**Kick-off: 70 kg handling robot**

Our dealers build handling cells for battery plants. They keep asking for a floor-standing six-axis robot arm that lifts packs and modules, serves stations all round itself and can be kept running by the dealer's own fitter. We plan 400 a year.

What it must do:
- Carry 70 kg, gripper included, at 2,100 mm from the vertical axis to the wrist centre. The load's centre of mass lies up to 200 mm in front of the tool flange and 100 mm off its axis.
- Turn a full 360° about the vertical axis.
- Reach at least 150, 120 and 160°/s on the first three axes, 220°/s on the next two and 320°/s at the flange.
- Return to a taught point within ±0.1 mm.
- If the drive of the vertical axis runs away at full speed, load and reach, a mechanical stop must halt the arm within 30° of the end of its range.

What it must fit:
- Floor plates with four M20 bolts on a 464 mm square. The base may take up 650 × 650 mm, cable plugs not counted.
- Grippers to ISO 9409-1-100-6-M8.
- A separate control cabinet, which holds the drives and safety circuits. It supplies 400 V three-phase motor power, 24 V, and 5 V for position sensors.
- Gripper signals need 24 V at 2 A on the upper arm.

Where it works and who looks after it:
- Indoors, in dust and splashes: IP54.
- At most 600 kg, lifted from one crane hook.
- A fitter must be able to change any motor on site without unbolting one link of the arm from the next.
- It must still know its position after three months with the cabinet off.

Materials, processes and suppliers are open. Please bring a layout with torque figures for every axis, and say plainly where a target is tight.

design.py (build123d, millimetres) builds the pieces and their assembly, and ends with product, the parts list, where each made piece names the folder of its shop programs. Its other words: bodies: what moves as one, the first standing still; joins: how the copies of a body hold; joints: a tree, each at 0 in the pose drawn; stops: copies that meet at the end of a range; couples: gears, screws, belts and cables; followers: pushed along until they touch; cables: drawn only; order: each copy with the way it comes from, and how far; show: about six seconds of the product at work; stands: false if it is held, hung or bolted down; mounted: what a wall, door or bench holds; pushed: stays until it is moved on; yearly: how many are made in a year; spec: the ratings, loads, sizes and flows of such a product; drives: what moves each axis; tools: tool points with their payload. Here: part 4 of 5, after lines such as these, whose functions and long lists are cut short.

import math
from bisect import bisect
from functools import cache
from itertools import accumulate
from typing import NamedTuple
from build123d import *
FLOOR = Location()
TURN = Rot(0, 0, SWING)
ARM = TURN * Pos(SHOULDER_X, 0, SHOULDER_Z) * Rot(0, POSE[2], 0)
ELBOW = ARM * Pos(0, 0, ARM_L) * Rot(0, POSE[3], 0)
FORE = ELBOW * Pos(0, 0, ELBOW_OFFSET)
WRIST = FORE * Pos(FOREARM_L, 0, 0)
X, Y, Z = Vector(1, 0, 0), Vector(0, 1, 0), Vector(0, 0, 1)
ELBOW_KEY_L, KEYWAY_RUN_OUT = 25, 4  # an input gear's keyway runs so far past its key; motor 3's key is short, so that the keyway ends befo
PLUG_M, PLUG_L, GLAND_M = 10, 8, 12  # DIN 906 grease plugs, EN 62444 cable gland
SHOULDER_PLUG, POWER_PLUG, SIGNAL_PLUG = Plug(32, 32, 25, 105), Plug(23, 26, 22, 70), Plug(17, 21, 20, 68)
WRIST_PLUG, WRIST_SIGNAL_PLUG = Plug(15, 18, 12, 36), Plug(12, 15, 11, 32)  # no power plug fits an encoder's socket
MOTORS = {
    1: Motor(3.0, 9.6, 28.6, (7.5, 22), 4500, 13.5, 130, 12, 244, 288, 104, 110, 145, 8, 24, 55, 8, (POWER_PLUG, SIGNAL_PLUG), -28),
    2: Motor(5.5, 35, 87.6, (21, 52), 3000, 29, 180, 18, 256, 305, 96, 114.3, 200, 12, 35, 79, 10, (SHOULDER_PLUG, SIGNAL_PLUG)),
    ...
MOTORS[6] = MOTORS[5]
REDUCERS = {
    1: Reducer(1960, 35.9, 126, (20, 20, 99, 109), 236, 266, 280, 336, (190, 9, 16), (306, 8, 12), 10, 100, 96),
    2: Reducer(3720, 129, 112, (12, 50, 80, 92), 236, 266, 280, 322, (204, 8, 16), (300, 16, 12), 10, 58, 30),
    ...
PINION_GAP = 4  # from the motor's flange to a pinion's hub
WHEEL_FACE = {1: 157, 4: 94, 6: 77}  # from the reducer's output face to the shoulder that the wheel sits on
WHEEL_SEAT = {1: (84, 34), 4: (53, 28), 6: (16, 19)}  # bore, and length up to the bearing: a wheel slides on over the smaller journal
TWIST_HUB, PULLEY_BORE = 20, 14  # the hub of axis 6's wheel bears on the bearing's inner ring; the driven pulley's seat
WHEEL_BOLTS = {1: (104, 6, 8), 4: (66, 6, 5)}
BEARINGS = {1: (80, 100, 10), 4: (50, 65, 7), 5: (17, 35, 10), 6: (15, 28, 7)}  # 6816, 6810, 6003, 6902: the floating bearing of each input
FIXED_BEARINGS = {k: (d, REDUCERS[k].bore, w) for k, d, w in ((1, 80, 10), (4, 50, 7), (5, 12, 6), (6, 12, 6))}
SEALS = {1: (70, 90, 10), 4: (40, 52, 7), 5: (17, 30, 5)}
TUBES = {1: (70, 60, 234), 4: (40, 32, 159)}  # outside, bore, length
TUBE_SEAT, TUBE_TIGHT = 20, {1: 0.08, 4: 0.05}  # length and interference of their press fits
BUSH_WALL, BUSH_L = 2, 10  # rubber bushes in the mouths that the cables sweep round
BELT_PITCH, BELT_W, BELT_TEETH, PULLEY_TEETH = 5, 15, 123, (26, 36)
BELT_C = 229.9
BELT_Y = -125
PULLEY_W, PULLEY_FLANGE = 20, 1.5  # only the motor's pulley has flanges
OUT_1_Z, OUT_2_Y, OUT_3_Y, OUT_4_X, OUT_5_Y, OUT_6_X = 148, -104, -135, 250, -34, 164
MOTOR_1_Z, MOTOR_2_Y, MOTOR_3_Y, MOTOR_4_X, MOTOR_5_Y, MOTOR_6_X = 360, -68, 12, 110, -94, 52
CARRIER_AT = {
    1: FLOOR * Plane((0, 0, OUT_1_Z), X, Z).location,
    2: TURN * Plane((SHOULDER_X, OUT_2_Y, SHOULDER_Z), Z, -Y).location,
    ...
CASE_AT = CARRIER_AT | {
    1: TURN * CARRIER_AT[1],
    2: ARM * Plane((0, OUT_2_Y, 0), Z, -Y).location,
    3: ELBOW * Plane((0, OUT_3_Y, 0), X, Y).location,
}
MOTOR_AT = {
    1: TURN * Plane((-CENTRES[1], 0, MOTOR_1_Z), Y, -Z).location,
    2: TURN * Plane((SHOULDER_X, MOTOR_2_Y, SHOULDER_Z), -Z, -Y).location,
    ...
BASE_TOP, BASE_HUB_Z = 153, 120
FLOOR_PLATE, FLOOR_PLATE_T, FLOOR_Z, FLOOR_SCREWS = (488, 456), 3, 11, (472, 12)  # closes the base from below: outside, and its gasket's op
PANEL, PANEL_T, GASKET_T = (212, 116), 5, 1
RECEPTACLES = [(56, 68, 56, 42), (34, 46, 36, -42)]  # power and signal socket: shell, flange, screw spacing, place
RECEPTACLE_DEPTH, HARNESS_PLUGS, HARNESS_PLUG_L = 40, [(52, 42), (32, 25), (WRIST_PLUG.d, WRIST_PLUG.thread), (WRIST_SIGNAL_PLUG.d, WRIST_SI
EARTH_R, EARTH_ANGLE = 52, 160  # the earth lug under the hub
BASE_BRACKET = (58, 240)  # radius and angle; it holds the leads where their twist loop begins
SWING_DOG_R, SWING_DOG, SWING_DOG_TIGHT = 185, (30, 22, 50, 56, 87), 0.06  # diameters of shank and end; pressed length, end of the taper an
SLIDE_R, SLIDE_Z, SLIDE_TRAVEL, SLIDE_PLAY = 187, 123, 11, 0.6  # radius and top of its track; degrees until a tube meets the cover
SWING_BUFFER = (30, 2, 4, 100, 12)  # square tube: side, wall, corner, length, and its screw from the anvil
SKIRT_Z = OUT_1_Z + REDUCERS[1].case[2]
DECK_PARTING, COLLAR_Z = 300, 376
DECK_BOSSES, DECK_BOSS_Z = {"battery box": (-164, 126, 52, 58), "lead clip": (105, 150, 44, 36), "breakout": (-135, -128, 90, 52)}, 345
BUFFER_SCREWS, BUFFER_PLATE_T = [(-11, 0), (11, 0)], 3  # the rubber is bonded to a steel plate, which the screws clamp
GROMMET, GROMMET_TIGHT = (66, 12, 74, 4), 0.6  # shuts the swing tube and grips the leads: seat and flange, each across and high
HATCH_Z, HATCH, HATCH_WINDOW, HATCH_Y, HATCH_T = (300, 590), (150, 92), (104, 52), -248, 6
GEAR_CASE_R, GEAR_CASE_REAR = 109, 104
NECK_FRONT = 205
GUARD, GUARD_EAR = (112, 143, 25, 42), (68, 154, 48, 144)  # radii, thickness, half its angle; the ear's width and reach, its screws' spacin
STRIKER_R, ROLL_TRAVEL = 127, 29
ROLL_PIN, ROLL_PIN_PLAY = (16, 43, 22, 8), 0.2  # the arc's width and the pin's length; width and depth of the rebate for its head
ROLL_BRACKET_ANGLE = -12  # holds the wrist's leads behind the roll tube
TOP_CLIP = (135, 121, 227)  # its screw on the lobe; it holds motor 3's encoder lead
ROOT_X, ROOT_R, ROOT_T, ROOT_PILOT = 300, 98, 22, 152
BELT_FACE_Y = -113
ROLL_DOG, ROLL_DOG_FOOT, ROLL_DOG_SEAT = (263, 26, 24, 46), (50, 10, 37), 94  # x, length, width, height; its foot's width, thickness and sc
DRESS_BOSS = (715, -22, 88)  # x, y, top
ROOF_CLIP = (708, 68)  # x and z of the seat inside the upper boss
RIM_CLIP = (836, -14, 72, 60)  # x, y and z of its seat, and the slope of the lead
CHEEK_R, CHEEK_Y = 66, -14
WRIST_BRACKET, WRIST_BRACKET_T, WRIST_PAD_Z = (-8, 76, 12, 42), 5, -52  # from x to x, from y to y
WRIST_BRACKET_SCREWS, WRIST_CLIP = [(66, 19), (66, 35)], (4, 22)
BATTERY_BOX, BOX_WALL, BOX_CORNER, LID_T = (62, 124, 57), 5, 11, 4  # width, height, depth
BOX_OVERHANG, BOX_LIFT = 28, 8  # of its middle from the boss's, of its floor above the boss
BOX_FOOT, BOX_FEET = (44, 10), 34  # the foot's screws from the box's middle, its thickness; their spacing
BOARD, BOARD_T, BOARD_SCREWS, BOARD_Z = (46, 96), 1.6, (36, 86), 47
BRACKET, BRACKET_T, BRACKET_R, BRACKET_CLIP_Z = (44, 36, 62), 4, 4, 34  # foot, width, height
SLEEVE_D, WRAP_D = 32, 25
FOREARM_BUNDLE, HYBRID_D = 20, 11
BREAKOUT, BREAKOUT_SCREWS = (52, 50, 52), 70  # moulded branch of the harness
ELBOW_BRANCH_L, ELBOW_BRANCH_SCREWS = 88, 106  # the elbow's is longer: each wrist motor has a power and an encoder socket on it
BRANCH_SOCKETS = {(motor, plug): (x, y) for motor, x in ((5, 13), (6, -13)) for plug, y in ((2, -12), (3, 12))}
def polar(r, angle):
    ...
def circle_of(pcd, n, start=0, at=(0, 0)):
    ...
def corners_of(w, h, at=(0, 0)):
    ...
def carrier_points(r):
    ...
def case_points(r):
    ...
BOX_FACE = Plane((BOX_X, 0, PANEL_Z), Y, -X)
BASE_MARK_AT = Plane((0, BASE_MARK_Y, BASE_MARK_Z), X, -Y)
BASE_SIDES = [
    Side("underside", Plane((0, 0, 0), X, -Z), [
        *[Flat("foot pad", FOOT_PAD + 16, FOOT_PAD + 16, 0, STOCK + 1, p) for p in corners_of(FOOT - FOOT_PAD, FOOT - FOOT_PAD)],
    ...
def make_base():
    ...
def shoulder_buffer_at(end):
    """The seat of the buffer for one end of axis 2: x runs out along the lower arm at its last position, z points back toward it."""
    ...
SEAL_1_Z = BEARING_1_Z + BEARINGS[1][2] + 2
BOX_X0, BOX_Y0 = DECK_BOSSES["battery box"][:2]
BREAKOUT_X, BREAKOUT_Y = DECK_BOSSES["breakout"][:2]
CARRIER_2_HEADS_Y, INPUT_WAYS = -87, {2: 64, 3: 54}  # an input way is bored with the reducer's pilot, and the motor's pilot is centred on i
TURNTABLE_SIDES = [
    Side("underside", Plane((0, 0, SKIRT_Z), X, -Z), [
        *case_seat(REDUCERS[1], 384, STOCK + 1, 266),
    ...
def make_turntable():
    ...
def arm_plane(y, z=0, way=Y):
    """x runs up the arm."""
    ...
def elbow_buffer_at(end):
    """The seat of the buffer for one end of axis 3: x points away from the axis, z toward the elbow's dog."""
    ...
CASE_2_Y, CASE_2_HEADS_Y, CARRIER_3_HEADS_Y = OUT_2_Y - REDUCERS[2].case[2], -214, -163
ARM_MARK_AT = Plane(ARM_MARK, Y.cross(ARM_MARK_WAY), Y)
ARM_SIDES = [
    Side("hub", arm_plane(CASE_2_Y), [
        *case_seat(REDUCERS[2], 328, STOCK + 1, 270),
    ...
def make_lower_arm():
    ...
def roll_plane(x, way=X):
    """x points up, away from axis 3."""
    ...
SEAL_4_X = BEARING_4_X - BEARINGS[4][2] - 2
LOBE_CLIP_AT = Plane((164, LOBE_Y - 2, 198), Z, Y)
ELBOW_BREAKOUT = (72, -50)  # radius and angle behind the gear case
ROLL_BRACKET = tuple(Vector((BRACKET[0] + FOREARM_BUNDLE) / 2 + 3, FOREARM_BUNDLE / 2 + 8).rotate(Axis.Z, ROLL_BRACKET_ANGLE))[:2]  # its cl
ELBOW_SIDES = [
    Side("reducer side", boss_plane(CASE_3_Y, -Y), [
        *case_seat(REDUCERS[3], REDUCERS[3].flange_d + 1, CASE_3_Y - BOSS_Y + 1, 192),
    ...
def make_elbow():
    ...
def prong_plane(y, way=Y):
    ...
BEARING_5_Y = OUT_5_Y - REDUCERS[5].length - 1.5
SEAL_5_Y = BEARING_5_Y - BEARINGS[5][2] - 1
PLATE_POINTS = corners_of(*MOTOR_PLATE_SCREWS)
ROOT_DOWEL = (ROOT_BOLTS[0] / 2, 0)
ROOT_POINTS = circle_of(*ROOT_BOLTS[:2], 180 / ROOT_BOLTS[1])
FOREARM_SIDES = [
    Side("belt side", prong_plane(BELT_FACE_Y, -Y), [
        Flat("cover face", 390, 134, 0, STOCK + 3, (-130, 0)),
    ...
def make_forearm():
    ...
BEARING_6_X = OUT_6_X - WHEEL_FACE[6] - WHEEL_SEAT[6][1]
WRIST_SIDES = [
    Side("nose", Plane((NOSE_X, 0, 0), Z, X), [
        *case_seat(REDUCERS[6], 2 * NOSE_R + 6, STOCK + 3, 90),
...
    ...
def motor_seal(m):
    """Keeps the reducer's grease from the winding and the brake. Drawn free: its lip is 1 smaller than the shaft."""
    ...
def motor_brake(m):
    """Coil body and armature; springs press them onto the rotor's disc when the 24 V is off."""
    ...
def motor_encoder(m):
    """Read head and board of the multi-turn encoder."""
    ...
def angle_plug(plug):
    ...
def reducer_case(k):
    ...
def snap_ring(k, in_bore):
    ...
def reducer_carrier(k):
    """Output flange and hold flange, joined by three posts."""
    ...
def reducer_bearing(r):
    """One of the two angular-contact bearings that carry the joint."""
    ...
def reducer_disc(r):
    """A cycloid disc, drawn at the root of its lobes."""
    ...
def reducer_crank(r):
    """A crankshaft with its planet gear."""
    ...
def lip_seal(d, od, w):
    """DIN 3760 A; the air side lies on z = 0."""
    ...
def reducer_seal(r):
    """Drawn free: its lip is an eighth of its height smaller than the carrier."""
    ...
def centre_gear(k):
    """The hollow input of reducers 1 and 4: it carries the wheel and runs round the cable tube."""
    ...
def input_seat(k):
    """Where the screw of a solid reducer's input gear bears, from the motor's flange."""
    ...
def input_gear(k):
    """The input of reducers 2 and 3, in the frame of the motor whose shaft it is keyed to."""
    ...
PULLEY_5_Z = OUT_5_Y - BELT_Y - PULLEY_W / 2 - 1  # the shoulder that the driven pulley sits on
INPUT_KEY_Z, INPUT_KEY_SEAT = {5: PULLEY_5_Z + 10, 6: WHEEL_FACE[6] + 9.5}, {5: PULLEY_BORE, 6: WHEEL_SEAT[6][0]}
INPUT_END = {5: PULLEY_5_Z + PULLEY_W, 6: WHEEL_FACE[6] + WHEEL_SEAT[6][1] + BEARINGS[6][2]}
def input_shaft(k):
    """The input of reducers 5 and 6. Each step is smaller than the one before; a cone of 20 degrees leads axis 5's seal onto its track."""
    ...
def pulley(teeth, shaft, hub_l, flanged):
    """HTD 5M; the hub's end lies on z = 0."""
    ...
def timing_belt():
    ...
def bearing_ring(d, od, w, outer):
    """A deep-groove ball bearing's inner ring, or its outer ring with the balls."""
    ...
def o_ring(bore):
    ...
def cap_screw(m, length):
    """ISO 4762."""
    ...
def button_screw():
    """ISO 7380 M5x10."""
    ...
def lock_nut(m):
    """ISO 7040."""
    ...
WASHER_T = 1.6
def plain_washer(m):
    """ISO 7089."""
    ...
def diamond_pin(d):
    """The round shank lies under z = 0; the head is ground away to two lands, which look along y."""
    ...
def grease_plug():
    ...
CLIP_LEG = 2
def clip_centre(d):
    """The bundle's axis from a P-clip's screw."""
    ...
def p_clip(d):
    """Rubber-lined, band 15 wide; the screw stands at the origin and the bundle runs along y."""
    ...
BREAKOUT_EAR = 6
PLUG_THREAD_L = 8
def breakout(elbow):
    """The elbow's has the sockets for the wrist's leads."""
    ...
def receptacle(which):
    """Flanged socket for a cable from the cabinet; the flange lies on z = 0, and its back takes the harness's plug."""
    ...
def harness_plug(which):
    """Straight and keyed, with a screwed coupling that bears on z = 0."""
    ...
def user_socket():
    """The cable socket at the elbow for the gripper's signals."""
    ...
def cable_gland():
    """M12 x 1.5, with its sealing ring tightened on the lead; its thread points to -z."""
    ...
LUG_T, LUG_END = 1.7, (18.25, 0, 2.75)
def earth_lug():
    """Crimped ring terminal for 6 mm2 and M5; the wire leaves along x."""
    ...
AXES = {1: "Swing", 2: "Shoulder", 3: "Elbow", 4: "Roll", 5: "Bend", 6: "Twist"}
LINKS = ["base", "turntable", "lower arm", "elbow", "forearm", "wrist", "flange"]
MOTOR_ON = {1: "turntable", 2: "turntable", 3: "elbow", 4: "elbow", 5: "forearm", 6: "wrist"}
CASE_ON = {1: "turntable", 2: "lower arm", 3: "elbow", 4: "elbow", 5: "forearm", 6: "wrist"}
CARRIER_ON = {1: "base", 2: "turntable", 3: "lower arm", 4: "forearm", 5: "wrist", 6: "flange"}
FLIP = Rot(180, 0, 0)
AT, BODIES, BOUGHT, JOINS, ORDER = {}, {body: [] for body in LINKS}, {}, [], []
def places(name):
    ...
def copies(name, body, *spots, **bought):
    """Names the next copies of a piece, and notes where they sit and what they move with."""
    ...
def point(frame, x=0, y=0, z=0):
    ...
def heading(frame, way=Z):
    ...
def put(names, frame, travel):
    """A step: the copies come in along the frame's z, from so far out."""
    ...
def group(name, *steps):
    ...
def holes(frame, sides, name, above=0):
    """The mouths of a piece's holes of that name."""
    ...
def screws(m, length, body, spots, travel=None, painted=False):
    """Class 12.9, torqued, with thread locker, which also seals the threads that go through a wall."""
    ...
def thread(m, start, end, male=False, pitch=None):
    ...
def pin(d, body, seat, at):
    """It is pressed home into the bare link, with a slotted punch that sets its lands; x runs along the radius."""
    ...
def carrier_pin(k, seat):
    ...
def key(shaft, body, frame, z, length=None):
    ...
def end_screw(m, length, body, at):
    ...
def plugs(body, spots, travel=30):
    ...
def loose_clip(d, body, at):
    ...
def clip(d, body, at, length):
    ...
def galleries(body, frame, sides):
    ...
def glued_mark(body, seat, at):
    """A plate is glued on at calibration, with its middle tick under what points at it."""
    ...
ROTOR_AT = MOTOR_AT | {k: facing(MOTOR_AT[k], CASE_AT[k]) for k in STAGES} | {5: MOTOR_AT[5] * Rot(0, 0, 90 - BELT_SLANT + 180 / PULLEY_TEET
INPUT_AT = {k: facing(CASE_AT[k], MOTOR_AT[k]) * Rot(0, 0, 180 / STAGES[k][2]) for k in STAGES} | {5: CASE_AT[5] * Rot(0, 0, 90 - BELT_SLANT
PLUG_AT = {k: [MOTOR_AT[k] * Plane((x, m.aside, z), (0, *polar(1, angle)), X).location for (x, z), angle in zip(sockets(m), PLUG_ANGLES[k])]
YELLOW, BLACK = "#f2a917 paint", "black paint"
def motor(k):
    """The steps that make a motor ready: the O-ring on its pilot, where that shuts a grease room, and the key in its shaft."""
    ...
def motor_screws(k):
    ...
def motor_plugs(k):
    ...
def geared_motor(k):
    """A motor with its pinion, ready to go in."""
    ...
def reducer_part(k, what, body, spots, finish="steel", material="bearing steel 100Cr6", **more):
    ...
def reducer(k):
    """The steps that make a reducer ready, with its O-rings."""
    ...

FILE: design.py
def hollow_reducer(k, name, length):
    """Reducer 1 or 4 with the wheel and the bearing on its centre gear."""
    at = INPUT_AT[k] * Pos(0, 0, WHEEL_FACE[k])
    return group(f"reducer {k}", *reducer(k), put(copies(name, f"input {k}", at), at, 60), screws(WHEEL_BOLTS[k][2], length, f"input {k}", holes(at, wheel_sides(k), "screws"), 60),
                 input_bearing(k, WHEEL_FACE[k] + WHEEL_SEAT[k][1]))


def direct_motor(k, length):
    """Motor 2 or 3 with the reducer's input gear on its shaft."""
    m, rotor = MOTORS[k], f"rotor {k}"
    return group(f"motor {k}", *motor(k), put(reducer_part(k, "input gear", rotor, [ROTOR_AT[k]]), ROTOR_AT[k], m.shaft_l + 5), screws(m.end_screw, length, rotor, [ROTOR_AT[k] * Pos(0, 0, input_seat(k))], 110))


def case_screws(k, length):
    r = REDUCERS[k]
    return screws(r.case_bolts[2], length, CASE_ON[k], [CASE_AT[k] * Pos(*p, r.case[1]) * FLIP for p in case_points(r)], length + r.case[1] + 10, k != 3)


def carrier_screws(k, grip, length, travel=None):
    r = REDUCERS[k]
    return screws(r.out_bolts[2], length, CARRIER_ON[k], [CARRIER_AT[k] * Pos(*p, -grip) * FLIP for p in carrier_points(r)], travel, k in (2, 3))


def input_bearing(k, z):
    """The floating bearing of a reducer's input. It is pressed on at the bench, by its inner ring, and slides into the link with the reducer."""
    d, od, w = BEARINGS[k]
    sold = {1: "thin section bearing 80 x 100 x 10, radial, 15 kN", 4: "thin section bearing 50 x 65 x 7, radial, 6.1 kN", 5: "ball bearing 17 x 35 x 10, open, 6 kN", 6: "ball bearing 15 x 28 x 7, open, 4.3 kN"}[k]
    at = CASE_AT[k] * Pos(0, 0, z)
    outer, inner = (copies(f"{AXES[k]} bearing {which} ring", body, at, bought=sold, material="bearing steel 100Cr6", finish="steel") for which, body in (("outer", CASE_ON[k]), ("inner", f"input {k}")))
    JOINS.append([*inner, f"{AXES[k]} reducer {'centre gear' if k in TUBES else 'input shaft'}-1", "press"])
    return put(outer + inner, at, 45)


def input_seal(k, z, travel):
    d, od, w = SEALS[k]
    at = CASE_AT[k] * Pos(0, 0, z + w) * FLIP
    names = copies(f"{AXES[k]} shaft seal", CASE_ON[k], at, bought=f"rotary shaft seal {d} x {od} x {w}, type A, nbr", material="rubber", finish="black rubber", grams=round(od * w / 16))
    JOINS.append([*names, SEATS[k], "press"])
    return put(names, at, travel)


def screwed_buffer(name, body, at):
    face = at * Pos(0, 0, BUFFER_PLATE_T)
    steel, rubber = copies(f"{name} plate", body, at), copies(name, body, face)
    JOINS.append([*rubber, *steel, "overmould"])
    fixings = copies("Button screw M5x10", body, *[face * Pos(*p) for p in BUFFER_SCREWS], bought="ISO7380 M5x10")
    bonded = group(rubber[0], {"put": steel}, put(rubber, at, 10))
    return put(bonded, at, 15), put(fixings, at, 35)


def nut(m, body, at):
    return put(copies(f"Lock nut M{m}", body, at, bought=f"ISO7040 M{m}"), at, 15)


def lug(at):
    return put(copies("Earth lug", "base", at, bought="bare ring terminal 6 mm2, M5", material="copper, tinned", finish="tin", grams=2.2), at, 20)


def glued_bush(k, body, seat, mouth):
    """The mouth's z points out of it."""
    names = copies(f"{AXES[k]} bush", body, mouth * Pos(0, 0, BUSH_WALL) * FLIP)
    JOINS.append([*names, seat, "glue"])
    return put(names, mouth, 20)


def plug_thread(which, z0, z1, male=False, at=(0, 0)):
    m = HARNESS_PLUGS[which][1]
    return [thread(m, (*at, z0), (*at, z1), male, 1.5 if m > 20 else 1)]


def harness_branch(name, body, at, spacing, poles, grams, **more):
    names = copies(name, body, at, bought=f"moulded harness branch, {poles}, 630 V 35 A, IP67", material="PA6", finish="black plastic", grams=grams, **more)
    return put(names, at, 30), screws(6, 16, body, [at * Pos(*p, BREAKOUT_EAR) for p in circle_of(spacing, 2)])


def cabinet_socket(which, name, grams):
    sold = f"flanged bulkhead socket with its gasket, shell {RECEPTACLES[which][0]}, keyed, {POLES[which]}, IP67"
    return copies(name, "base", SOCKET_AT[which], bought=sold, material="aluminium A380", finish="dark grey paint", grams=grams, threads=plug_thread(which, -RECEPTACLE_DEPTH, PLUG_THREAD_L + 1 - RECEPTACLE_DEPTH))


def plugged_in(which, name, body, grams):
    spots = HARNESS_PLUG_AT[which]
    sold = f"keyed straight plug M{HARNESS_PLUGS[which][1]}, {POLES[which]}, IP67"
    names = copies(name, body, *spots, bought=sold, material="aluminium A380", finish="dark grey paint", grams=grams, threads=plug_thread(which, 0, -PLUG_THREAD_L, True))
    return {"put": names, "path": [[60, 0, 0], [0, 0, -140]]} if body == "base" else put(names, spots[0], 20)


def bracket_clip(at, turn=0):
    """Where the clip sits on a lead bracket."""
    return at * Plane((BRACKET[0] / 2, 0, BRACKET_CLIP_Z), -Z, X).location * Rot(0, 0, turn)


def lead_bracket(d, body, at, turn=0):
    """The bracket is fitted with its clip on it."""
    names, seat = copies("Lead bracket", body, at), bracket_clip(at, turn)
    held = group(names[0], {"put": names}, *clip(d, body, seat, 16), nut(6, body, seat * Pos(0, 0, -BRACKET_T) * FLIP))
    return put(held, at, 20), screws(6, 12, body, [at * Pos(0, 0, BRACKET_T)], 70)


POLES = ["31 poles, 630 V 60 A", "48 poles, 60 V 3 A", "6 poles, 630 V 16 A", "8 poles, 30 V 2 A"]
SEATS = {1: "Turntable-1", 4: "Elbow housing-1", 5: "Forearm-1", 6: "Wrist body-1"}
PANEL_AT = BOX_FACE.offset(GASKET_T).location
SOCKET_AT = [PANEL_AT * Pos(x, 0, PANEL_T) for *_, x in RECEPTACLES]
LUG_AT = [FLOOR * Rot(0, 0, EARTH_ANGLE) * Pos(EARTH_R, 0, BASE_HUB_Z) * FLIP, PANEL_AT * Plane(EARTH_POINT, -Y, -Z).location]
TUBE_AT = {1: Pos(0, 0, OUT_1_Z - TUBE_SEAT), 4: CARRIER_AT[4] * Pos(0, 0, 2 - TUBE_SEAT)}
HATCH_AT = [ARM * arm_plane(HATCH_Y, z, -Y).location for z in HATCH_Z]
ARM_CLIP_AT = [at * Pos(*HATCH_CLIP, HATCH_T) * Rot(0, 0, 90) for at in HATCH_AT]
SLIDE_AT, SLIDE_COVER_AT = Pos(0, SLIDE_R, SLIDE_Z - SLIDE_PLAY), Pos(0, 0, SLIDE_Z)
FLOOR_PLATE_AT = Pos(0, 0, FLOOR_Z) * FLIP
BASE_BRACKET_AT = Rot(0, 0, BASE_BRACKET[1]) * Pos(BASE_BRACKET[0], 0, BASE_HUB_Z) * FLIP
BRACKET_AT = TURN * Pos(*DECK_BOSSES["lead clip"][:2], DECK_BOSS_Z) * Rot(0, 0, 180)
ROLL_BRACKET_AT = ELBOW * roll_plane(GEAR_CASE_REAR + 2, -X).location * Pos(*ROLL_BRACKET) * Rot(0, 0, ROLL_BRACKET_ANGLE + 180)
ROOF_CLIP_AT = FORE * Plane((ROOF_CLIP[0], DRESS_BOSS[1], ROOF_CLIP[1]), -Y, -Z).location
RIM_CLIP_AT = FORE * Plane(RIM_CLIP[:3], -Z, Y).location * Rot(0, 0, 180 - RIM_CLIP[3])
WRIST_BRACKET_AT = WRIST * Pos(0, 0, WRIST_PAD_Z - WRIST_BRACKET_T)
WRIST_CLIP_AT = WRIST_BRACKET_AT * Plane(WRIST_CLIP, Y, -Z).location
BOX_AT = TURN * Plane((BOX_X0 - BOX_OVERHANG, BOX_Y0 + FOOT_Z, DECK_BOSS_Z - FOOT_Y), X, -Y).location
BOARD_AT, LID_AT = BOX_AT * Pos(0, 0, BOARD_Z) * FLIP, BOX_AT * FLIP * Pos(0, 0, GASKET_T)
[GLAND_AT] = holes(BOX_AT, BOX_SIDES, "gland")
BRANCH_AT = [TURN * Pos(BREAKOUT_X, BREAKOUT_Y, DECK_BOSS_Z), ELBOW * roll_plane(GEAR_CASE_REAR + 2, -X).location * Pos(*polar(*ELBOW_BREAKOUT)) * Rot(0, 0, ELBOW_BREAKOUT[1] + 90)]
HARNESS_PLUG_AT = [*[[at * Pos(0, 0, -RECEPTACLE_DEPTH) * FLIP] for at in SOCKET_AT], *[[BRANCH_AT[1] * Pos(*BRANCH_SOCKETS[k, plug], BREAKOUT[2]) for k in (5, 6)] for plug in (2, 3)]]
USER_SOCKET_AT = ELBOW * LOBE_CLIP_AT.location * Pos(clip_centre(25)) * Rot(-90, 0, 0) * Pos(0, 0, 10)
TOP_CLIP_AT = ELBOW * Pos(TOP_CLIP)
GUARD_AT = ELBOW * roll_plane(NECK_FRONT).location
DOG_AT = CARRIER_AT[4] * ROLL_DOG_AT.location
[STRIKER_AT] = holes(DOG_AT, ROLL_DOG_SIDES, "striker")
ROOT_AT = [CARRIER_AT[4] * Pos(*p, HUB_FACE - ROOT_T) * FLIP for p in ROOT_POINTS]
PLATE_AT = MOTOR_AT[5] * Pos(0, 0, PLATE_T) * FLIP
COVER_AT = FORE * Plane((0, BELT_FACE_Y, 0), X, -Y).location
BELT_Z = MOTOR_5_Y - BELT_Y
PULLEY_HUBS = (BELT_Z - PULLEY_W / 2 - PINION_GAP, 1)
TENSION_AT = [FORE * prong_plane(BELT_FACE_Y, -Y).location * Pos(x - BELT_C, y) for x, y in PLATE_POINTS]


def timing_pulley(end, shaft, body, at):
    teeth = PULLEY_TEETH[end]
    return put(copies(f"Pulley {teeth}", body, at, bought=f"timing pulley HTD 5M, {teeth} teeth, {BELT_W} mm belt, bore {shaft}, keyway, {'no' if end else 'two'} flanges", material="steel C45", finish="blackened steel"), at, 50)


# Axis 1: the turntable is built upside down, set on the base and bolted from inside it while the base is on a stand
swing_reducer = hollow_reducer(1, "Swing wheel", 30)
turntable = group(
    "turntable",
    {"put": copies("Turntable", "turntable", TURN)}, carrier_pin(2, "Turntable-1"),
    input_seal(1, SEAL_1_Z - OUT_1_Z, 130), put(copies("Swing dog", "turntable", TURN * Pos(SWING_DOG_R, 0, SKIRT_Z) * FLIP), TURN, -70),
    put(swing_reducer, CASE_AT[1], -130), case_screws(1, 100))
panel = group(
    "panel",
    {"put": copies("Connector panel", "base", PANEL_AT)},
    put(cabinet_socket(0, "Cabinet socket", 380) + cabinet_socket(1, "Signal socket", 130), PANEL_AT, 60),
    screws(4, 8, "base", holes(PANEL_AT, PANEL_SIDES, "socket screws", 3)),
    screws(5, 14, "base", holes(PANEL_AT, PANEL_SIDES, "earth stud")), lug(LUG_AT[1]), nut(5, "base", LUG_AT[1] * Pos(0, 0, LUG_T)))
ORDER += [
    {"put": copies("Base", "base", FLOOR)}, carrier_pin(1, "Base-1"),
    put(copies("Swing tube", "base", TUBE_AT[1]), FLOOR, 40), *galleries("base", FLOOR, BASE_SIDES),
    put(copies("Swing slide", "swing stop", SLIDE_AT), FLOOR, 60),
    put(copies("Swing buffer", "swing stop", *[SLIDE_AT * at for at in TUBE_ON_SLIDE]), FLOOR, 100), screws(6, 12, "swing stop", holes(SLIDE_AT, SLIDE_SIDES, "buffer screws", SWING_BUFFER[1]), 50),
    put(copies("Slide cover", "base", SLIDE_COVER_AT), FLOOR, 100), screws(8, 40, "base", holes(SLIDE_COVER_AT, SLIDE_COVER_SIDES, "screws"), 60),
    glued_mark("base", "Base-1", BASE_MARK_AT.location),
    put(turntable, FLOOR, 240), carrier_screws(1, OUT_1_Z - BASE_HUB_Z, 55, 200),
    put(copies("Swing grommet", "turntable", TURN * Pos(0, 0, COLLAR_Z + GROMMET[3]) * FLIP), TURN, 20),
    glued_bush(1, "base", "Base-1", Pos(0, 0, BASE_HUB_Z) * FLIP), lug(LUG_AT[0]), screws(5, 10, "base", [LUG_AT[0] * Pos(0, 0, LUG_T)]), *lead_bracket(SLEEVE_D, "base", BASE_BRACKET_AT),
    put(copies("Panel gasket", "base", BOX_FACE.location), PANEL_AT, 20), put(panel, PANEL_AT, 60),
    screws(5, 12, "base", holes(FLOOR, BASE_SIDES, "panel screws", GASKET_T + PANEL_T), painted=True),
    plugged_in(0, "Harness power plug", "base", 190), plugged_in(1, "Harness signal plug", "base", 70),
    put(copies("Floor gasket", "base", FLOOR_PLATE_AT), FLOOR, -20), put(copies("Floor plate", "base", FLOOR_PLATE_AT * Pos(0, 0, GASKET_T)), FLOOR, -20),
    screws(5, 12, "base", holes(FLOOR, BASE_SIDES, "floor plate screws", GASKET_T + FLOOR_PLATE_T)),
    plugs("turntable", holes(TURN, TURNTABLE_SIDES, "grease ports")), *galleries("turntable", TURN, TURNTABLE_SIDES), *lead_bracket(8, "turntable", BRACKET_AT)]
swing_motor = geared_motor(1)
ORDER += [put(swing_motor, MOTOR_AT[1], -400), motor_screws(1), *harness_branch("Harness branch", "turntable", BRANCH_AT[0], BREAKOUT_SCREWS, "24 power and 36 signal poles", 260)]

# Axis 2
shoulder_reducer, shoulder_motor = group("reducer 2", *reducer(2)), direct_motor(2, 80)
lower_arm = group("lower arm", {"put": copies("Lower arm", "lower arm", ARM)}, carrier_pin(3, "Lower arm-1"))
ORDER += [
    *[step for end in (1, 0) for step in screwed_buffer("Shoulder buffer", "turntable", TURN * shoulder_buffer_at(end).location)],
    put(shoulder_reducer, CARRIER_AT[2], 200), carrier_screws(2, CARRIER_2_HEADS_Y - OUT_2_Y, 45, 140),
    put(lower_arm, CASE_AT[2], 200),
    screws(12, 55, "lower arm", [CASE_AT[2] * Pos(*p, OUT_2_Y - CASE_2_HEADS_Y) for p in case_points(REDUCERS[2])], 100),
    put(shoulder_motor, MOTOR_AT[2], -330), motor_screws(2), *motor_plugs(2),
    plugs("lower arm", holes(ARM, ARM_SIDES, "hub grease ports") + holes(ARM, ARM_SIDES, "head grease ports"), 100),
    *[step for end in (0, 1) for step in screwed_buffer("Elbow buffer", "lower arm", ARM * elbow_buffer_at(end).location)],
    glued_mark("lower arm", "Lower arm-1", ARM * ARM_MARK_AT.location),
    put(copies("Arm hatch", "lower arm", *HATCH_AT), HATCH_AT[0], 20), screws(5, 12, "lower arm", holes(ARM, ARM_SIDES, "hatch screws", HATCH_T)),
    *[step for at in ARM_CLIP_AT for step in clip(SLEEVE_D, "lower arm", at, 8)]]

# Axes 3 and 4: the elbow is built on a bench
elbow_reducer, elbow_motor = group("reducer 3", *reducer(3)), direct_motor(3, 25)
roll_reducer, roll_motor = hollow_reducer(4, "Roll wheel", 25), geared_motor(4)
hub = group(
    "hub",
    {"put": copies("Forearm hub", "forearm", CARRIER_AT[4])},
    carrier_pin(4, "Forearm hub-1"), pin(6, "forearm", "Forearm hub-1", CARRIER_AT[4] * Pos(*ROOT_DOWEL, HUB_FACE) * FLIP),
    put(copies("Roll tube", "forearm", TUBE_AT[4]), CARRIER_AT[4], 40),
    put(copies("Roll dog", "forearm", DOG_AT), DOG_AT, 20), screws(6, 20, "forearm", holes(DOG_AT, ROLL_DOG_SIDES, "screws"), 60),
    screws(10, 40, "forearm", [STRIKER_AT]), nut(10, "forearm", STRIKER_AT * Pos(0, 0, -ROLL_DOG[1]) * FLIP), *galleries("forearm", CARRIER_AT[4], HUB_SIDES))
guard = group(
    "guard",
    {"put": copies("Roll guard", "elbow", GUARD_AT)},
    put(copies("Roll pin", "roll stop", GUARD_AT * Pos(-STRIKER_R, 0, ROLL_PIN_PLAY / 2)), GUARD_AT, -50))
elbow = group(
    "elbow",
    {"put": copies("Elbow housing", "elbow", ELBOW)},
    put(elbow_reducer, CASE_AT[3], -100), case_screws(3, 40),
    plugs("elbow", holes(ELBOW, ELBOW_SIDES[1:2], "grease ports"), 60), plugs("elbow", holes(ELBOW, ELBOW_SIDES[3:4], "grease ports")),
    put(elbow_motor, MOTOR_AT[3], -200), motor_screws(3),
    input_seal(4, OUT_4_X - SEAL_4_X, 120),
    put(roll_reducer, CASE_AT[4], -110), case_screws(4, 50),
    put(roll_motor, MOTOR_AT[4], -300), motor_screws(4), *motor_plugs(3), *motor_plugs(4),
    put(guard, GUARD_AT, 60), screws(8, 40, "elbow", holes(GUARD_AT, GUARD_SIDES, "screws")),
    glued_mark("elbow", "Roll guard-1", GUARD_AT * Pos(-GUARD_EAR[3] - 1, 0, GUARD[2]) * Rot(0, 0, 90)),
    put(hub, CARRIER_AT[4], -170), carrier_screws(4, -HUB_FLOOR, 40, 90), glued_bush(4, "forearm", "Roll tube-1", TUBE_AT[4] * Pos(0, 0, TUBES[4][2])),
    *harness_branch("Elbow branch", "elbow", BRANCH_AT[1], ELBOW_BRANCH_SCREWS, "24 power and 36 signal poles, with two keyed M15 power and two M12 encoder sockets for the wrist", 400,
                    threads=[t for (_, plug), p in BRANCH_SOCKETS.items() for t in plug_thread(plug, BREAKOUT[2], BREAKOUT[2] - PLUG_THREAD_L - 1, at=p)]),
    *lead_bracket(FOREARM_BUNDLE, "elbow", ROLL_BRACKET_AT, -90), plugged_in(2, "Wrist harness plug", "elbow", 25), plugged_in(3, "Wrist harness signal plug", "elbow", 15),
    *clip(8, "elbow", TOP_CLIP_AT, 12), *clip(25, "elbow", ELBOW * LOBE_CLIP_AT.location, 12),
    put(copies("User socket", "elbow", USER_SOCKET_AT, bought="cable socket for gripper signals, keyed, 12 poles, 60 V 3 A, IP67", material="zinc", finish="light grey plastic", grams=110), USER_SOCKET_AT, 60))
ORDER += [put(elbow, CARRIER_AT[3], 300), carrier_screws(3, OUT_3_Y - CARRIER_3_HEADS_Y, 50, 140)]

# Axes 5 and 6: the wrist goes onto the forearm, and the forearm onto its hub
twist_reducer = group(
    "reducer 6", *reducer(6), key(INPUT_KEY_SEAT[6], "input 6", INPUT_AT[6], INPUT_KEY_Z[6]),
    put(copies("Twist wheel", "input 6", INPUT_AT[6] * Pos(0, 0, WHEEL_FACE[6])), INPUT_AT[6], 40), input_bearing(6, OUT_6_X - BEARING_6_X))
flange = group("flange", {"put": copies("Tool flange", "flange", CARRIER_AT[6])}, carrier_pin(6, "Tool flange-1"))
wrist = group(
    "wrist",
    {"put": copies("Wrist body", "wrist", WRIST)}, carrier_pin(5, "Wrist body-1"),
    put(twist_reducer, CASE_AT[6], -80), case_screws(6, 35),
    put(flange, CARRIER_AT[6], -30), carrier_screws(6, -TOOL_FACE - 7, 20),
    plugs("flange", holes(CARRIER_AT[6], TOOL_SIDES, "grease port")), *galleries("wrist", WRIST, WRIST_SIDES), *[plugs("wrist", [at]) for at in holes(WRIST, WRIST_SIDES, "grease port")])
bend_reducer, twist_motor = group("reducer 5", *reducer(5), input_bearing(5, OUT_5_Y - BEARING_5_Y)), geared_motor(6)
bend_motor = group("motor 5", *motor(5), put(copies("Motor plate", "forearm", PLATE_AT), MOTOR_AT[5], 50), motor_screws(5))
through_the_pocket = [[round(v, 3) for v in (FORE * Pos(move)).position - FORE.position] for move in ((0, 0, -50), (70, 0, 0), (0, 120, 0))]

forearm = group(
    "forearm",
    {"put": copies("Forearm", "forearm", FORE)},
    {"put": loose_clip(FOREARM_BUNDLE, "forearm", ROOF_CLIP_AT), "path": through_the_pocket},
    screws(6, 30, "forearm", holes(FORE, FOREARM_SIDES, "roof clip screw"), painted=True),
    {"put": copies("Lock nut M6", "forearm", ROOF_CLIP_AT * Pos(0, 0, CLIP_LEG) * Rot(0, 0, 30)), "path": through_the_pocket},
    input_seal(5, OUT_5_Y - SEAL_5_Y, 60), *galleries("forearm", FORE, FOREARM_SIDES),
    put(bend_reducer, CASE_AT[5], -80), case_screws(5, 30),
    put(wrist, CASE_AT[5], -150), carrier_screws(5, CHEEK_Y - 2 - OUT_5_Y, 30, 140),
    put(twist_motor, MOTOR_AT[6], -60), motor_screws(6),
    put(bend_motor, MOTOR_AT[5], -250), *motor_plugs(5), *motor_plugs(6), *clip(HYBRID_D, "forearm", RIM_CLIP_AT, 12),
    put(copies("Wrist bracket", "wrist", WRIST_BRACKET_AT), WRIST, -20), screws(5, 14, "wrist", holes(WRIST, WRIST_SIDES, "bracket screws", WRIST_BRACKET_T)), *clip(WRAP_D, "wrist", WRIST_CLIP_AT, 8),
    put(copies("Washer M6", "forearm", *TENSION_AT, bought="ISO7089 M6"), COVER_AT, 20), screws(6, 20, "forearm", [at * Pos(0, 0, WASHER_T) for at in TENSION_AT]),
    timing_pulley(0, MOTORS[5].shaft, "rotor 5", ROTOR_AT[5] * Pos(0, 0, PINION_GAP)), *end_screw(6, 20, "rotor 5", ROTOR_AT[5] * Pos(0, 0, BELT_Z + PULLEY_W / 2)),
    key(PULLEY_BORE, "input 5", INPUT_AT[5], INPUT_KEY_Z[5]), timing_pulley(1, PULLEY_BORE, "input 5", INPUT_AT[5] * Pos(0, 0, PULLEY_5_Z)), *end_screw(5, 12, "input 5", INPUT_AT[5] * Pos(0, 0, INPUT_END[5] + 1)),
    {"put": copies("Belt", "forearm", MOTOR_AT[5] * Pos(0, 0, BELT_Z), bought=f"timing belt round-tooth 5 mm, {BELT_W} wide, endless, {BELT_TEETH * BELT_PITCH} long, {BELT_TEETH} teeth",
                   material="rubber", finish="black rubber", flexible=True), "in_place": "wound"},  # with the motor slid forward it is laid in the flanged pulley and pushed sideways onto the plain one; a spring balance pulls the motor back
    put(copies("Cover gasket", "forearm", COVER_AT), COVER_AT, 50), put(copies("Belt cover", "forearm", COVER_AT * Pos(0, 0, GASKET_T)), COVER_AT, 50),
    screws(5, 16, "forearm", holes(COVER_AT * Pos(0, 0, GASKET_T), COVER_SIDES, "screws"), 50))
# The root screws are tightened to 20 kN only, on hardened washers: 145 MPa on the aluminium, against 4 kN a screw from the load
ORDER += [put(forearm, CARRIER_AT[4], -60), *[step for at in ROOT_AT for step in (
    put(copies("Washer M8", "forearm", at, bought="ISO7089 M8", finish=YELLOW), at, 50), screws(8, 40, "forearm", [at * Pos(0, 0, WASHER_T)], painted=True))]]

# The box for the encoders' cells
ORDER += [
    put(copies("Battery box", "turntable", BOX_AT), TURN, 30), screws(6, 20, "turntable", holes(TURN, TURNTABLE_SIDES, "battery box screws", BOX_FOOT[1])),
    put(copies("Cable gland", "turntable", GLAND_AT, bought=f"GLAND M{GLAND_M}", finish="black plastic"), GLAND_AT, 20),
    put(copies("Battery board", "turntable", BOARD_AT), LID_AT, 70), screws(3, 6, "turntable", [BOARD_AT * Pos(*p, BOARD_T) for p in corners_of(*BOARD_SCREWS)], 70),
    put(copies("Lid gasket", "turntable", BOX_AT * FLIP), LID_AT, 20), put(copies("Battery lid", "turntable", LID_AT), LID_AT, 20),
    screws(4, 12, "turntable", holes(BOX_AT, BOX_SIDES, "lid screws", GASKET_T + LID_T)),
    *motor_plugs(1)]
JOINS += [["Swing tube-1", "Base-1", "press"], ["Roll tube-1", "Forearm hub-1", "press"], ["User socket-1", "P-clip 25-1", "clamp"],
          ["Swing dog-1", "Turntable-1", "press"], ["Swing grommet-1", "Turntable-1", "press"]]

if __name__ == "__main__":
    assembly = Compound(children=[
        AT["Base-1"] * make_base(),  # Base-1
        AT["Turntable-1"] * make_turntable(),  # Turntable-1
        AT["Lower arm-1"] * make_lower_arm(),  # Lower arm-1
        AT["Elbow housing-1"] * make_elbow(),  # Elbow housing-1
        AT["Forearm-1"] * make_forearm(),  # Forearm-1
        AT["Wrist body-1"] * make_wrist_body(),  # Wrist body-1
        AT["Belt cover-1"] * make_belt_cover(),  # Belt cover-1
        AT["Forearm hub-1"] * make_forearm_hub(),  # Forearm hub-1
        AT["Tool flange-1"] * make_tool_flange(),  # Tool flange-1
        AT["Swing pinion-1"] * make_swing_pinion(),  # Swing pinion-1
        AT["Swing wheel-1"] * make_swing_wheel(),  # Swing wheel-1
        AT["Roll pinion-1"] * make_roll_pinion(),  # Roll pinion-1
        AT["Wrist pinion-1"] * make_wrist_pinion(),  # Wrist pinion-1
        AT["Roll wheel-1"] * make_roll_wheel(),  # Roll wheel-1
        AT["Twist wheel-1"] * make_twist_wheel(),  # Twist wheel-1
        AT["Swing tube-1"] * make_swing_tube(),  # Swing tube-1
        AT["Roll tube-1"] * make_roll_tube(),  # Roll tube-1
        AT["Swing bush-1"] * make_swing_bush(),  # Swing bush-1
        AT["Roll bush-1"] * make_roll_bush(),  # Roll bush-1
        AT["Connector panel-1"] * make_connector_panel(),  # Connector panel-1
        AT["Panel gasket-1"] * make_panel_gasket(),  # Panel gasket-1
        AT["Cover gasket-1"] * make_cover_gasket(),  # Cover gasket-1
        *[at * make_arm_hatch() for at in places("Arm hatch")],  # Arm hatch
        AT["Motor plate-1"] * make_motor_plate(),  # Motor plate-1
        AT["Roll guard-1"] * make_roll_guard(),  # Roll guard-1
        AT["Swing dog-1"] * make_swing_dog(),  # Swing dog-1
        AT["Swing slide-1"] * make_swing_slide(),  # Swing slide-1
        AT["Slide cover-1"] * make_slide_cover(),  # Slide cover-1
        *[at * make_swing_buffer() for at in places("Swing buffer")],  # Swing buffer
        AT["Swing grommet-1"] * make_swing_grommet(),  # Swing grommet-1
        AT["Floor plate-1"] * make_floor_plate(),  # Floor plate-1
        AT["Floor gasket-1"] * make_floor_gasket(),  # Floor gasket-1
        AT["Wrist bracket-1"] * make_wrist_bracket(),  # Wrist bracket-1
        AT["Roll pin-1"] * make_roll_pin(),  # Roll pin-1
        AT["Roll dog-1"] * make_roll_dog(),  # Roll dog-1
        AT["End washer M5-1"] * make_end_washer_m5(),  # End washer M5-1
        *[at * make_end_washer_m6() for at in places("End washer M6")],  # End washer M6
        AT["End washer M8-1"] * make_end_washer_m8(),  # End washer M8-1
        *[at * make_zero_mark() for at in places("Zero mark")],  # Zero mark
        *[at * make_shoulder_buffer() for at in places("Shoulder buffer")],  # Shoulder buffer
        *[at * make_elbow_buffer() for at in places("Elbow buffer")],  # Elbow buffer
        *[at * make_shoulder_buffer_plate() for at in places("Shoulder buffer plate")],  # Shoulder buffer plate
        *[at * make_elbow_buffer_plate() for at in places("Elbow buffer plate")],  # Elbow buffer plate
        AT["Battery box-1"] * make_battery_box(),  # Battery box-1
        AT["Battery lid-1"] * make_battery_lid(),  # Battery lid-1
        AT["Lid gasket-1"] * make_lid_gasket(),  # Lid gasket-1
        *[at * make_lead_bracket() for at in places("Lead bracket")],  # Lead bracket
        AT["Battery board-1"] * make_battery_board(),  # Battery board-1
        AT["Swing motor case-1"] * motor_case(MOTORS[1]),  # Swing motor case-1
        AT["Swing motor stator-1"] * motor_stator(MOTORS[1]),  # Swing motor stator-1
        AT["Swing motor rotor-1"] * motor_rotor(MOTORS[1]),  # Swing motor rotor-1
        *[at * motor_bearing(MOTORS[1]) for at in places("Swing motor bearing")],  # Swing motor bearing
        AT["Swing motor seal-1"] * motor_seal(MOTORS[1]),  # Swing motor seal-1
        AT["Swing motor brake-1"] * motor_brake(MOTORS[1]),  # Swing motor brake-1
        AT["Swing motor encoder-1"] * motor_encoder(MOTORS[1]),  # Swing motor encoder-1
        AT["Shoulder motor case-1"] * motor_case(MOTORS[2]),  # Shoulder motor case-1
        AT["Shoulder motor stator-1"] * motor_stator(MOTORS[2]),  # Shoulder motor stator-1
        AT["Shoulder motor rotor-1"] * motor_rotor(MOTORS[2]),  # Shoulder motor rotor-1
        *[at * motor_bearing(MOTORS[2]) for at in places("Shoulder motor bearing")],  # Shoulder motor bearing
        AT["Shoulder motor seal-1"] * motor_seal(MOTORS[2]),  # Shoulder motor seal-1
        AT["Shoulder motor brake-1"] * motor_brake(MOTORS[2]),  # Shoulder motor brake-1
        AT["Shoulder motor encoder-1"] * motor_encoder(MOTORS[2]),  # Shoulder motor encoder-1
        AT["Elbow motor case-1"] * motor_case(MOTORS[3]),  # Elbow motor case-1
        AT["Elbow motor stator-1"] * motor_stator(MOTORS[3]),  # Elbow motor stator-1
        AT["Elbow motor rotor-1"] * motor_rotor(MOTORS[3]),  # Elbow motor rotor-1
        *[at * motor_bearing(MOTORS[3]) for at in places("Elbow motor bearing")],  # Elbow motor bearing
        AT["Elbow motor seal-1"] * motor_seal(MOTORS[3]),  # Elbow motor seal-1
        AT["Elbow motor brake-1"] * motor_brake(MOTORS[3]),  # Elbow motor brake-1
        AT["Elbow motor encoder-1"] * motor_encoder(MOTORS[3]),  # Elbow motor encoder-1
        AT["Roll motor case-1"] * motor_case(MOTORS[4]),  # Roll motor case-1
        AT["Roll motor stator-1"] * motor_stator(MOTORS[4]),  # Roll motor stator-1
        AT["Roll motor rotor-1"] * motor_rotor(MOTORS[4]),  # Roll motor rotor-1
        *[at * motor_bearing(MOTORS[4]) for at in places("Roll motor bearing")],  # Roll motor bearing
        AT["Roll motor seal-1"] * motor_seal(MOTORS[4]),  # Roll motor seal-1
        AT["Roll motor brake-1"] * motor_brake(MOTORS[4]),  # Roll motor brake-1
        AT["Roll motor encoder-1"] * motor_encoder(MOTORS[4]),  # Roll motor encoder-1
        *[at * motor_case(MOTORS[5]) for at in places("Wrist motor case")],  # Wrist motor case
        *[at * motor_stator(MOTORS[5]) for at in places("Wrist motor stator")],  # Wrist motor stator
        *[at * motor_rotor(MOTORS[5]) for at in places("Wrist motor rotor")],  # Wrist motor rotor
        *[at * motor_bearing(MOTORS[5]) for at in places("Wrist motor bearing")],  # Wrist motor bearing
        *[at * motor_seal(MOTORS[5]) for at in places("Wrist motor seal")],  # Wrist motor seal
        *[at * motor_brake(MOTORS[5]) for at in places("Wrist motor brake")],  # Wrist motor brake
        *[at * motor_encoder(MOTORS[5]) for at in places("Wrist motor encoder")],  # Wrist motor encoder
        AT["Swing reducer case-1"] * reducer_case(1),  # Swing reducer case-1
        AT["Swing reducer carrier-1"] * reducer_carrier(1),  # Swing reducer carrier-1
        *[at * reducer_bearing(REDUCERS[1]) for at in places("Swing reducer bearing")],  # Swing reducer bearing
        *[at * reducer_disc(REDUCERS[1]) for at in places("Swing reducer disc")],  # Swing reducer disc
        *[at * reducer_crank(REDUCERS[1]) for at in places("Swing reducer crank")],  # Swing reducer crank
        AT["Swing reducer seal-1"] * reducer_seal(REDUCERS[1]),  # Swing reducer seal-1
        AT["Swing reducer centre gear-1"] * centre_gear(1),  # Swing reducer centre gear-1
        AT["Swing reducer input bearing outer ring-1"] * bearing_ring(*FIXED_BEARINGS[1], True),  # Swing reducer input bearing outer ring-1
        AT["Swing reducer outer snap ring-1"] * snap_ring(1, True),  # Swing reducer outer snap ring-1
        AT["Swing reducer input bearing inner ring-1"] * bearing_ring(*FIXED_BEARINGS[1], False),  # Swing reducer input bearing inner ring-1
        AT["Swing reducer inner snap ring-1"] * snap_ring(1, False),  # Swing reducer inner snap ring-1
        AT["Shoulder reducer case-1"] * reducer_case(2),  # Shoulder reducer case-1
        AT["Shoulder reducer carrier-1"] * reducer_carrier(2),  # Shoulder reducer carrier-1
        *[at * reducer_bearing(REDUCERS[2]) for at in places("Shoulder reducer bearing")],  # Shoulder reducer bearing
        *[at * reducer_disc(REDUCERS[2]) for at in places("Shoulder reducer disc")],  # Shoulder reducer disc
        *[at * reducer_crank(REDUCERS[2]) for at in places("Shoulder reducer crank")],  # Shoulder reducer crank
        AT["Shoulder reducer seal-1"] * reducer_seal(REDUCERS[2]),  # Shoulder reducer seal-1
        AT["Shoulder reducer input gear-1"] * input_gear(2),  # Shoulder reducer input gear-1
        AT["Elbow reducer case-1"] * reducer_case(3),  # Elbow reducer case-1
        AT["Elbow reducer carrier-1"] * reducer_carrier(3),  # Elbow reducer carrier-1
        *[at * reducer_bearing(REDUCERS[3]) for at in places("Elbow reducer bearing")],  # Elbow reducer bearing
        *[at * reducer_disc(REDUCERS[3]) for at in places("Elbow reducer disc")],  # Elbow reducer disc
        *[at * reducer_crank(REDUCERS[3]) for at in places("Elbow reducer crank")],  # Elbow reducer crank
        AT["Elbow reducer seal-1"] * reducer_seal(REDUCERS[3]),  # Elbow reducer seal-1
        AT["Elbow reducer input gear-1"] * input_gear(3),  # Elbow reducer input gear-1
        AT["Roll reducer case-1"] * reducer_case(4),  # Roll reducer case-1
        AT["Roll reducer carrier-1"] * reducer_carrier(4),  # Roll reducer carrier-1
        *[at * reducer_bearing(REDUCERS[4]) for at in places("Roll reducer bearing")],  # Roll reducer bearing
        *[at * reducer_disc(REDUCERS[4]) for at in places("Roll reducer disc")],  # Roll reducer disc
        *[at * reducer_crank(REDUCERS[4]) for at in places("Roll reducer crank")],  # Roll reducer crank
        AT["Roll reducer seal-1"] * reducer_seal(REDUCERS[4]),  # Roll reducer seal-1
        AT["Roll reducer centre gear-1"] * centre_gear(4),  # Roll reducer centre gear-1
        AT["Roll reducer input bearing outer ring-1"] * bearing_ring(*FIXED_BEARINGS[4], True),  # Roll reducer input bearing outer ring-1
        AT["Roll reducer outer snap ring-1"] * snap_ring(4, True),  # Roll reducer outer snap ring-1
        AT["Roll reducer input bearing inner ring-1"] * bearing_ring(*FIXED_BEARINGS[4], False),  # Roll reducer input bearing inner ring-1
        AT["Roll reducer inner snap ring-1"] * snap_ring(4, False),  # Roll reducer inner snap ring-1
        AT["Bend reducer case-1"] * reducer_case(5),  # Bend reducer case-1
        AT["Bend reducer carrier-1"] * reducer_carrier(5),  # Bend reducer carrier-1
        *[at * reducer_bearing(REDUCERS[5]) for at in places("Bend reducer bearing")],  # Bend reducer bearing
        *[at * reducer_disc(REDUCERS[5]) for at in places("Bend reducer disc")],  # Bend reducer disc
        *[at * reducer_crank(REDUCERS[5]) for at in places("Bend reducer crank")],  # Bend reducer crank
        AT["Bend reducer seal-1"] * reducer_seal(REDUCERS[5]),  # Bend reducer seal-1
        AT["Bend reducer input shaft-1"] * input_shaft(5),  # Bend reducer input shaft-1
        AT["Bend reducer input bearing outer ring-1"] * bearing_ring(*FIXED_BEARINGS[5], True),  # Bend reducer input bearing outer ring-1
        AT["Bend reducer outer snap ring-1"] * snap_ring(5, True),  # Bend reducer outer snap ring-1
        AT["Bend reducer input bearing inner ring-1"] * bearing_ring(*FIXED_BEARINGS[5], False),  # Bend reducer input bearing inner ring-1
        AT["Bend reducer inner snap ring-1"] * snap_ring(5, False),  # Bend reducer inner snap ring-1
        AT["Twist reducer case-1"] * reducer_case(6),  # Twist reducer case-1
        AT["Twist reducer carrier-1"] * reducer_carrier(6),  # Twist reducer carrier-1
        *[at * reducer_bearing(REDUCERS[6]) for at in places("Twist reducer bearing")],  # Twist reducer bearing
        *[at * reducer_disc(REDUCERS[6]) for at in places("Twist reducer disc")],  # Twist reducer disc
        *[at * reducer_crank(REDUCERS[6]) for at in places("Twist reducer crank")],  # Twist reducer crank
        AT["Twist reducer seal-1"] * reducer_seal(REDUCERS[6]),  # Twist reducer seal-1
        AT["Twist reducer input shaft-1"] * input_shaft(6),  # Twist reducer input shaft-1
        AT["Twist reducer input bearing outer ring-1"] * bearing_ring(*FIXED_BEARINGS[6], True),  # Twist reducer input bearing outer ring-1
        AT["Twist reducer outer snap ring-1"] * snap_ring(6, True),  # Twist reducer outer snap ring-1
        AT["Twist reducer input bearing inner ring-1"] * bearing_ring(*FIXED_BEARINGS[6], False),  # Twist reducer input bearing inner ring-1
        AT["Twist reducer inner snap ring-1"] * snap_ring(6, False),  # Twist reducer inner snap ring-1
        *[at * diamond_pin(10) for at in places("Diamond pin 10")],  # Diamond pin 10
        AT["Swing shaft seal-1"] * lip_seal(*SEALS[1]),  # Swing shaft seal-1
        AT["Swing bearing outer ring-1"] * bearing_ring(*BEARINGS[1], True),  # Swing bearing outer ring-1
        AT["Swing bearing inner ring-1"] * bearing_ring(*BEARINGS[1], False),  # Swing bearing inner ring-1
        AT["Cabinet socket-1"] * receptacle(0),  # Cabinet socket-1
        AT["Signal socket-1"] * receptacle(1),  # Signal socket-1
        AT["Harness power plug-1"] * harness_plug(0),  # Harness power plug-1
        AT["Harness signal plug-1"] * harness_plug(1),  # Harness signal plug-1
        *[at * harness_plug(2) for at in places("Wrist harness plug")],  # Wrist harness plug
        *[at * harness_plug(3) for at in places("Wrist harness signal plug")],  # Wrist harness signal plug
        *[at * earth_lug() for at in places("Earth lug")],  # Earth lug
        AT["Lock nut M5-1"] * lock_nut(5),  # Lock nut M5-1
        *[at * grease_plug() for at in places("Grease plug")],  # Grease plug
        AT["Key 8x40-1"] * parallel_key(24),  # Key 8x40-1
        AT["Key 8x25-1"] * parallel_key(24, ELBOW_KEY_L),  # Key 8x25-1
        AT["Harness branch-1"] * breakout(False),  # Harness branch-1
        AT["Elbow branch-1"] * breakout(True),  # Elbow branch-1
        AT["Key 10x50-1"] * parallel_key(35),  # Key 10x50-1
        AT["Shoulder plug-1"] * angle_plug(SHOULDER_PLUG),  # Shoulder plug-1
        *[at * angle_plug(POWER_PLUG) for at in places("Power plug")],  # Power plug
        *[at * angle_plug(SIGNAL_PLUG) for at in places("Encoder plug")],  # Encoder plug
        *[at * p_clip(32) for at in places("P-clip 32")],  # P-clip 32
        *[at * diamond_pin(8) for at in places("Diamond pin 8")],  # Diamond pin 8
        *[at * parallel_key(19) for at in places("Key 6x25")],  # Key 6x25
        *[at * diamond_pin(6) for at in places("Diamond pin 6")],  # Diamond pin 6
        AT["Roll shaft seal-1"] * lip_seal(*SEALS[4]),  # Roll shaft seal-1
        AT["Roll bearing outer ring-1"] * bearing_ring(*BEARINGS[4], True),  # Roll bearing outer ring-1
        AT["Roll bearing inner ring-1"] * bearing_ring(*BEARINGS[4], False),  # Roll bearing inner ring-1
        *[at * angle_plug(WRIST_PLUG) for at in places("Wrist plug")],  # Wrist plug
        *[at * angle_plug(WRIST_SIGNAL_PLUG) for at in places("Wrist encoder plug")],  # Wrist encoder plug
        *[at * p_clip(25) for at in places("P-clip 25")],  # P-clip 25
        AT["User socket-1"] * user_socket(),  # User socket-1
        AT["Diamond pin 5-1"] * diamond_pin(5),  # Diamond pin 5-1
        *[at * parallel_key(PULLEY_BORE) for at in places("Key 5x16")],  # Key 5x16
        AT["Twist bearing outer ring-1"] * bearing_ring(*BEARINGS[6], True),  # Twist bearing outer ring-1
        AT["Twist bearing inner ring-1"] * bearing_ring(*BEARINGS[6], False),  # Twist bearing inner ring-1
        AT["Bend shaft seal-1"] * lip_seal(*SEALS[5]),  # Bend shaft seal-1
        AT["Bend bearing outer ring-1"] * bearing_ring(*BEARINGS[5], True),  # Bend bearing outer ring-1
        AT["Bend bearing inner ring-1"] * bearing_ring(*BEARINGS[5], False),  # Bend bearing inner ring-1
        *[at * plain_washer(6) for at in places("Washer M6")],  # Washer M6
        *[at * plain_washer(8) for at in places("Washer M8")],  # Washer M8
        AT["Pulley 26-1"] * pulley(PULLEY_TEETH[0], MOTORS[5].shaft, PULLEY_HUBS[0], True),  # Pulley 26-1
        AT["Pulley 36-1"] * pulley(PULLEY_TEETH[1], PULLEY_BORE, PULLEY_HUBS[1], False),  # Pulley 36-1
        AT["Belt-1"] * timing_belt(),  # Belt-1
        *[at * p_clip(8) for at in places("P-clip 8")],  # P-clip 8
        AT["P-clip 11-1"] * p_clip(HYBRID_D),  # P-clip 11-1
        *[at * p_clip(FOREARM_BUNDLE) for at in places("P-clip 20")],  # P-clip 20
        AT["Lock nut M10-1"] * lock_nut(10),  # Lock nut M10-1
        *[at * lock_nut(6) for at in places("Lock nut M6")],  # Lock nut M6
        AT["Cable gland-1"] * cable_gland(),  # Cable gland-1
        *[at * o_ring(277) for at in places("O-ring 277")],  # O-ring 277
        AT["O-ring 152-1"] * o_ring(152),  # O-ring 152-1
        AT["O-ring 166-1"] * o_ring(166),  # O-ring 166-1
        AT["O-ring 114-1"] * o_ring(114),  # O-ring 114-1
        AT["O-ring 199-1"] * o_ring(199),  # O-ring 199-1
        *[at * o_ring(92) for at in places("O-ring 92")],  # O-ring 92
        AT["O-ring 95-1"] * o_ring(95),  # O-ring 95-1
        AT["O-ring 173-1"] * o_ring(173),  # O-ring 173-1
        *[at * o_ring(110) for at in places("O-ring 110")],  # O-ring 110
        AT["O-ring 133-1"] * o_ring(133),  # O-ring 133-1
        *[at * o_ring(62) for at in places("O-ring 62")],  # O-ring 62
        AT["O-ring 70-1"] * o_ring(70),  # O-ring 70-1
        *[at * cap_screw(3, 6) for at in places("Screw M3x6")],  # Screw M3x6
        *[at * cap_screw(4, 8) for at in places("Screw M4x8")],  # Screw M4x8
        *[at * cap_screw(4, 12) for at in places("Screw M4x12")],  # Screw M4x12
        AT["Screw M5x10-1"] * cap_screw(5, 10),  # Screw M5x10-1
        *[at * button_screw() for at in places("Button screw M5x10")],  # Button screw M5x10
        *[at * cap_screw(5, 12) for at in places("Painted screw M5x12")],  # Painted screw M5x12
        *[at * cap_screw(5, 12) for at in places("Screw M5x12")],  # Screw M5x12
        *[at * cap_screw(5, 14) for at in places("Screw M5x14")],  # Screw M5x14
        *[at * cap_screw(5, 16) for at in places("Screw M5x16")],  # Screw M5x16
        *[at * cap_screw(5, 25) for at in places("Screw M5x25")],  # Screw M5x25
        *[at * cap_screw(5, 35) for at in places("Painted screw M5x35")],  # Painted screw M5x35
        *[at * cap_screw(6, 8) for at in places("Screw M6x8")],  # Screw M6x8
        *[at * cap_screw(6, 12) for at in places("Screw M6x12")],  # Screw M6x12
        *[at * cap_screw(6, 16) for at in places("Screw M6x16")],  # Screw M6x16
        *[at * cap_screw(6, 18) for at in places("Screw M6x18")],  # Screw M6x18
        *[at * cap_screw(6, 20) for at in places("Screw M6x20")],  # Screw M6x20
        *[at * cap_screw(6, 30) for at in places("Painted screw M6x30")],  # Painted screw M6x30
        *[at * cap_screw(8, 20) for at in places("Screw M8x20")],  # Screw M8x20
        *[at * cap_screw(8, 25) for at in places("Screw M8x25")],  # Screw M8x25
        *[at * cap_screw(8, 30) for at in places("Screw M8x30")],  # Screw M8x30
        *[at * cap_screw(8, 40) for at in places("Screw M8x40")],  # Screw M8x40
        *[at * cap_screw(8, 40) for at in places("Painted screw M8x40")],  # Painted screw M8x40
        *[at * cap_screw(10, 30) for at in places("Screw M10x30")],  # Screw M10x30
        *[at * cap_screw(10, 40) for at in places("Screw M10x40")],  # Screw M10x40
        *[at * cap_screw(10, 50) for at in places("Painted screw M10x50")],  # Painted screw M10x50
        AT["Screw M10x80-1"] * cap_screw(10, 80),  # Screw M10x80-1
        *[at * cap_screw(12, 35) for at in places("Screw M12x35")],  # Screw M12x35
        *[at * cap_screw(12, 50) for at in places("Painted screw M12x50")],  # Painted screw M12x50
        *[at * cap_screw(12, 55) for at in places("Screw M12x55")],  # Screw M12x55
        *[at * cap_screw(12, 100) for at in places("Painted screw M12x100")],  # Painted screw M12x100
        *[at * cap_screw(16, 45) for at in places("Painted screw M16x45")],  # Painted screw M16x45
        *[at * cap_screw(16, 55) for at in places("Screw M16x55")],  # Screw M16x55
    ])

# ---------------------------------------------------------------- Electrics
# Supply, all from the control cabinet through the two sockets in the base; its stop button and gate circuit take the torque off the drives and let the brakes close.
#   400 V three-phase from six servo drives: axis 1 7.5 A (22 A peak), axis 2 21 A (52 A peak), axis 3 11.5 A (35 A peak), axis 4 4.2 A (13 A peak), axes 5 and 6 3.6 A (11 A peak)
#     At the axes' full speeds these windings give back 329, 288, 329, 310, 292 and 227 V
#   24 V 5 A from the cabinet's brake relays: 0.9 A, 1.2 A, 0.9 A and 3 x 0.6 A, a pair of cores to each brake in its motor's power lead
#   5 V 1.2 A from the drives' encoder inputs: 0.2 A and an RS-485 pair to each encoder, which also reports the winding's temperature
#   3.6 V 0.6 mA from two lithium cells on the battery board keeps the encoders' turns while the cabinet is off; a diode blocks charging and 47 ohms limit a short to 75 mA.
#     Its lead joins the encoder leads at motor 1's plug, and a pair of cores carries it on to the other five
#   24 V 3 A for the gripper, at the user socket on the elbow
#   Protective earth: the power socket to a lug under the base's hub and to the panel's stud, both on bare metal, and a core in each power lead to its motor's case
# The cabinet's breaker and the drives' over-current trips guard the 400 V, its fuses the 24 V and 5 V.
# Motors 1 and 2 have their own leads (4 x 2.5 and 4 x 4 mm2) up the swing tube. Motors 3 to 6 (4 x 1.5 and 4 x 0.75 mm2) share the upper harness: swing tube, branch on the turntable,
# sleeve along the lower arm, branch on the elbow, and from there to motors 3 and 4. The wrist's harness plugs into that branch with the same plugs as at its motors:
# for each an M15 for phases, earth and brake, and an M12 for encoder and cells. Between its tails, motor 6's power and encoder cores share one screened lead.
# The main harness goes down the swing tube with its two straight plugs first, and the wrist's backward through the roll tube with its four, one after the other; the slit grommet and bushes follow.
# Both are held only at the ends of their twist. The main one has 1 m between the grommet and the clip in the base, most of it in a loose loop on the floor plate: under 180 degrees a metre at either end of axis 1.
# The wrist's is held by the clips behind the roll tube and under the forearm's roof.
# Motor 6's lead has 130 mm of slack in its loop, between the clips on the pocket's rim and on the wrist. The order puts plugs and clips with their joints
FRAMES = dict(zip(LINKS, (FLOOR, TURN, ARM, ELBOW, FORE, WRIST)))
ORANGE, PALE, SHEATH, EARTH = "#e8702a plastic", "#d8d8d8 plastic", "black rubber", "#8cb82a plastic"


def via(body, *spots):
    """Points of a cable's way in a link's frame: x, y, z and, where it is held, its direction."""
    return [[body, point(FRAMES[body], *spot[:3]), *([heading(FRAMES[body], Vector(spot[3]))] if spot[3:] else [])] for spot in spots]


def into_plug(k, which):
    plug, at = MOTORS[k].plugs[which], PLUG_AT[k][which]
    return [[MOTOR_ON[k], point(at, plug.length, 0, plug.height), heading(at, -X)]]
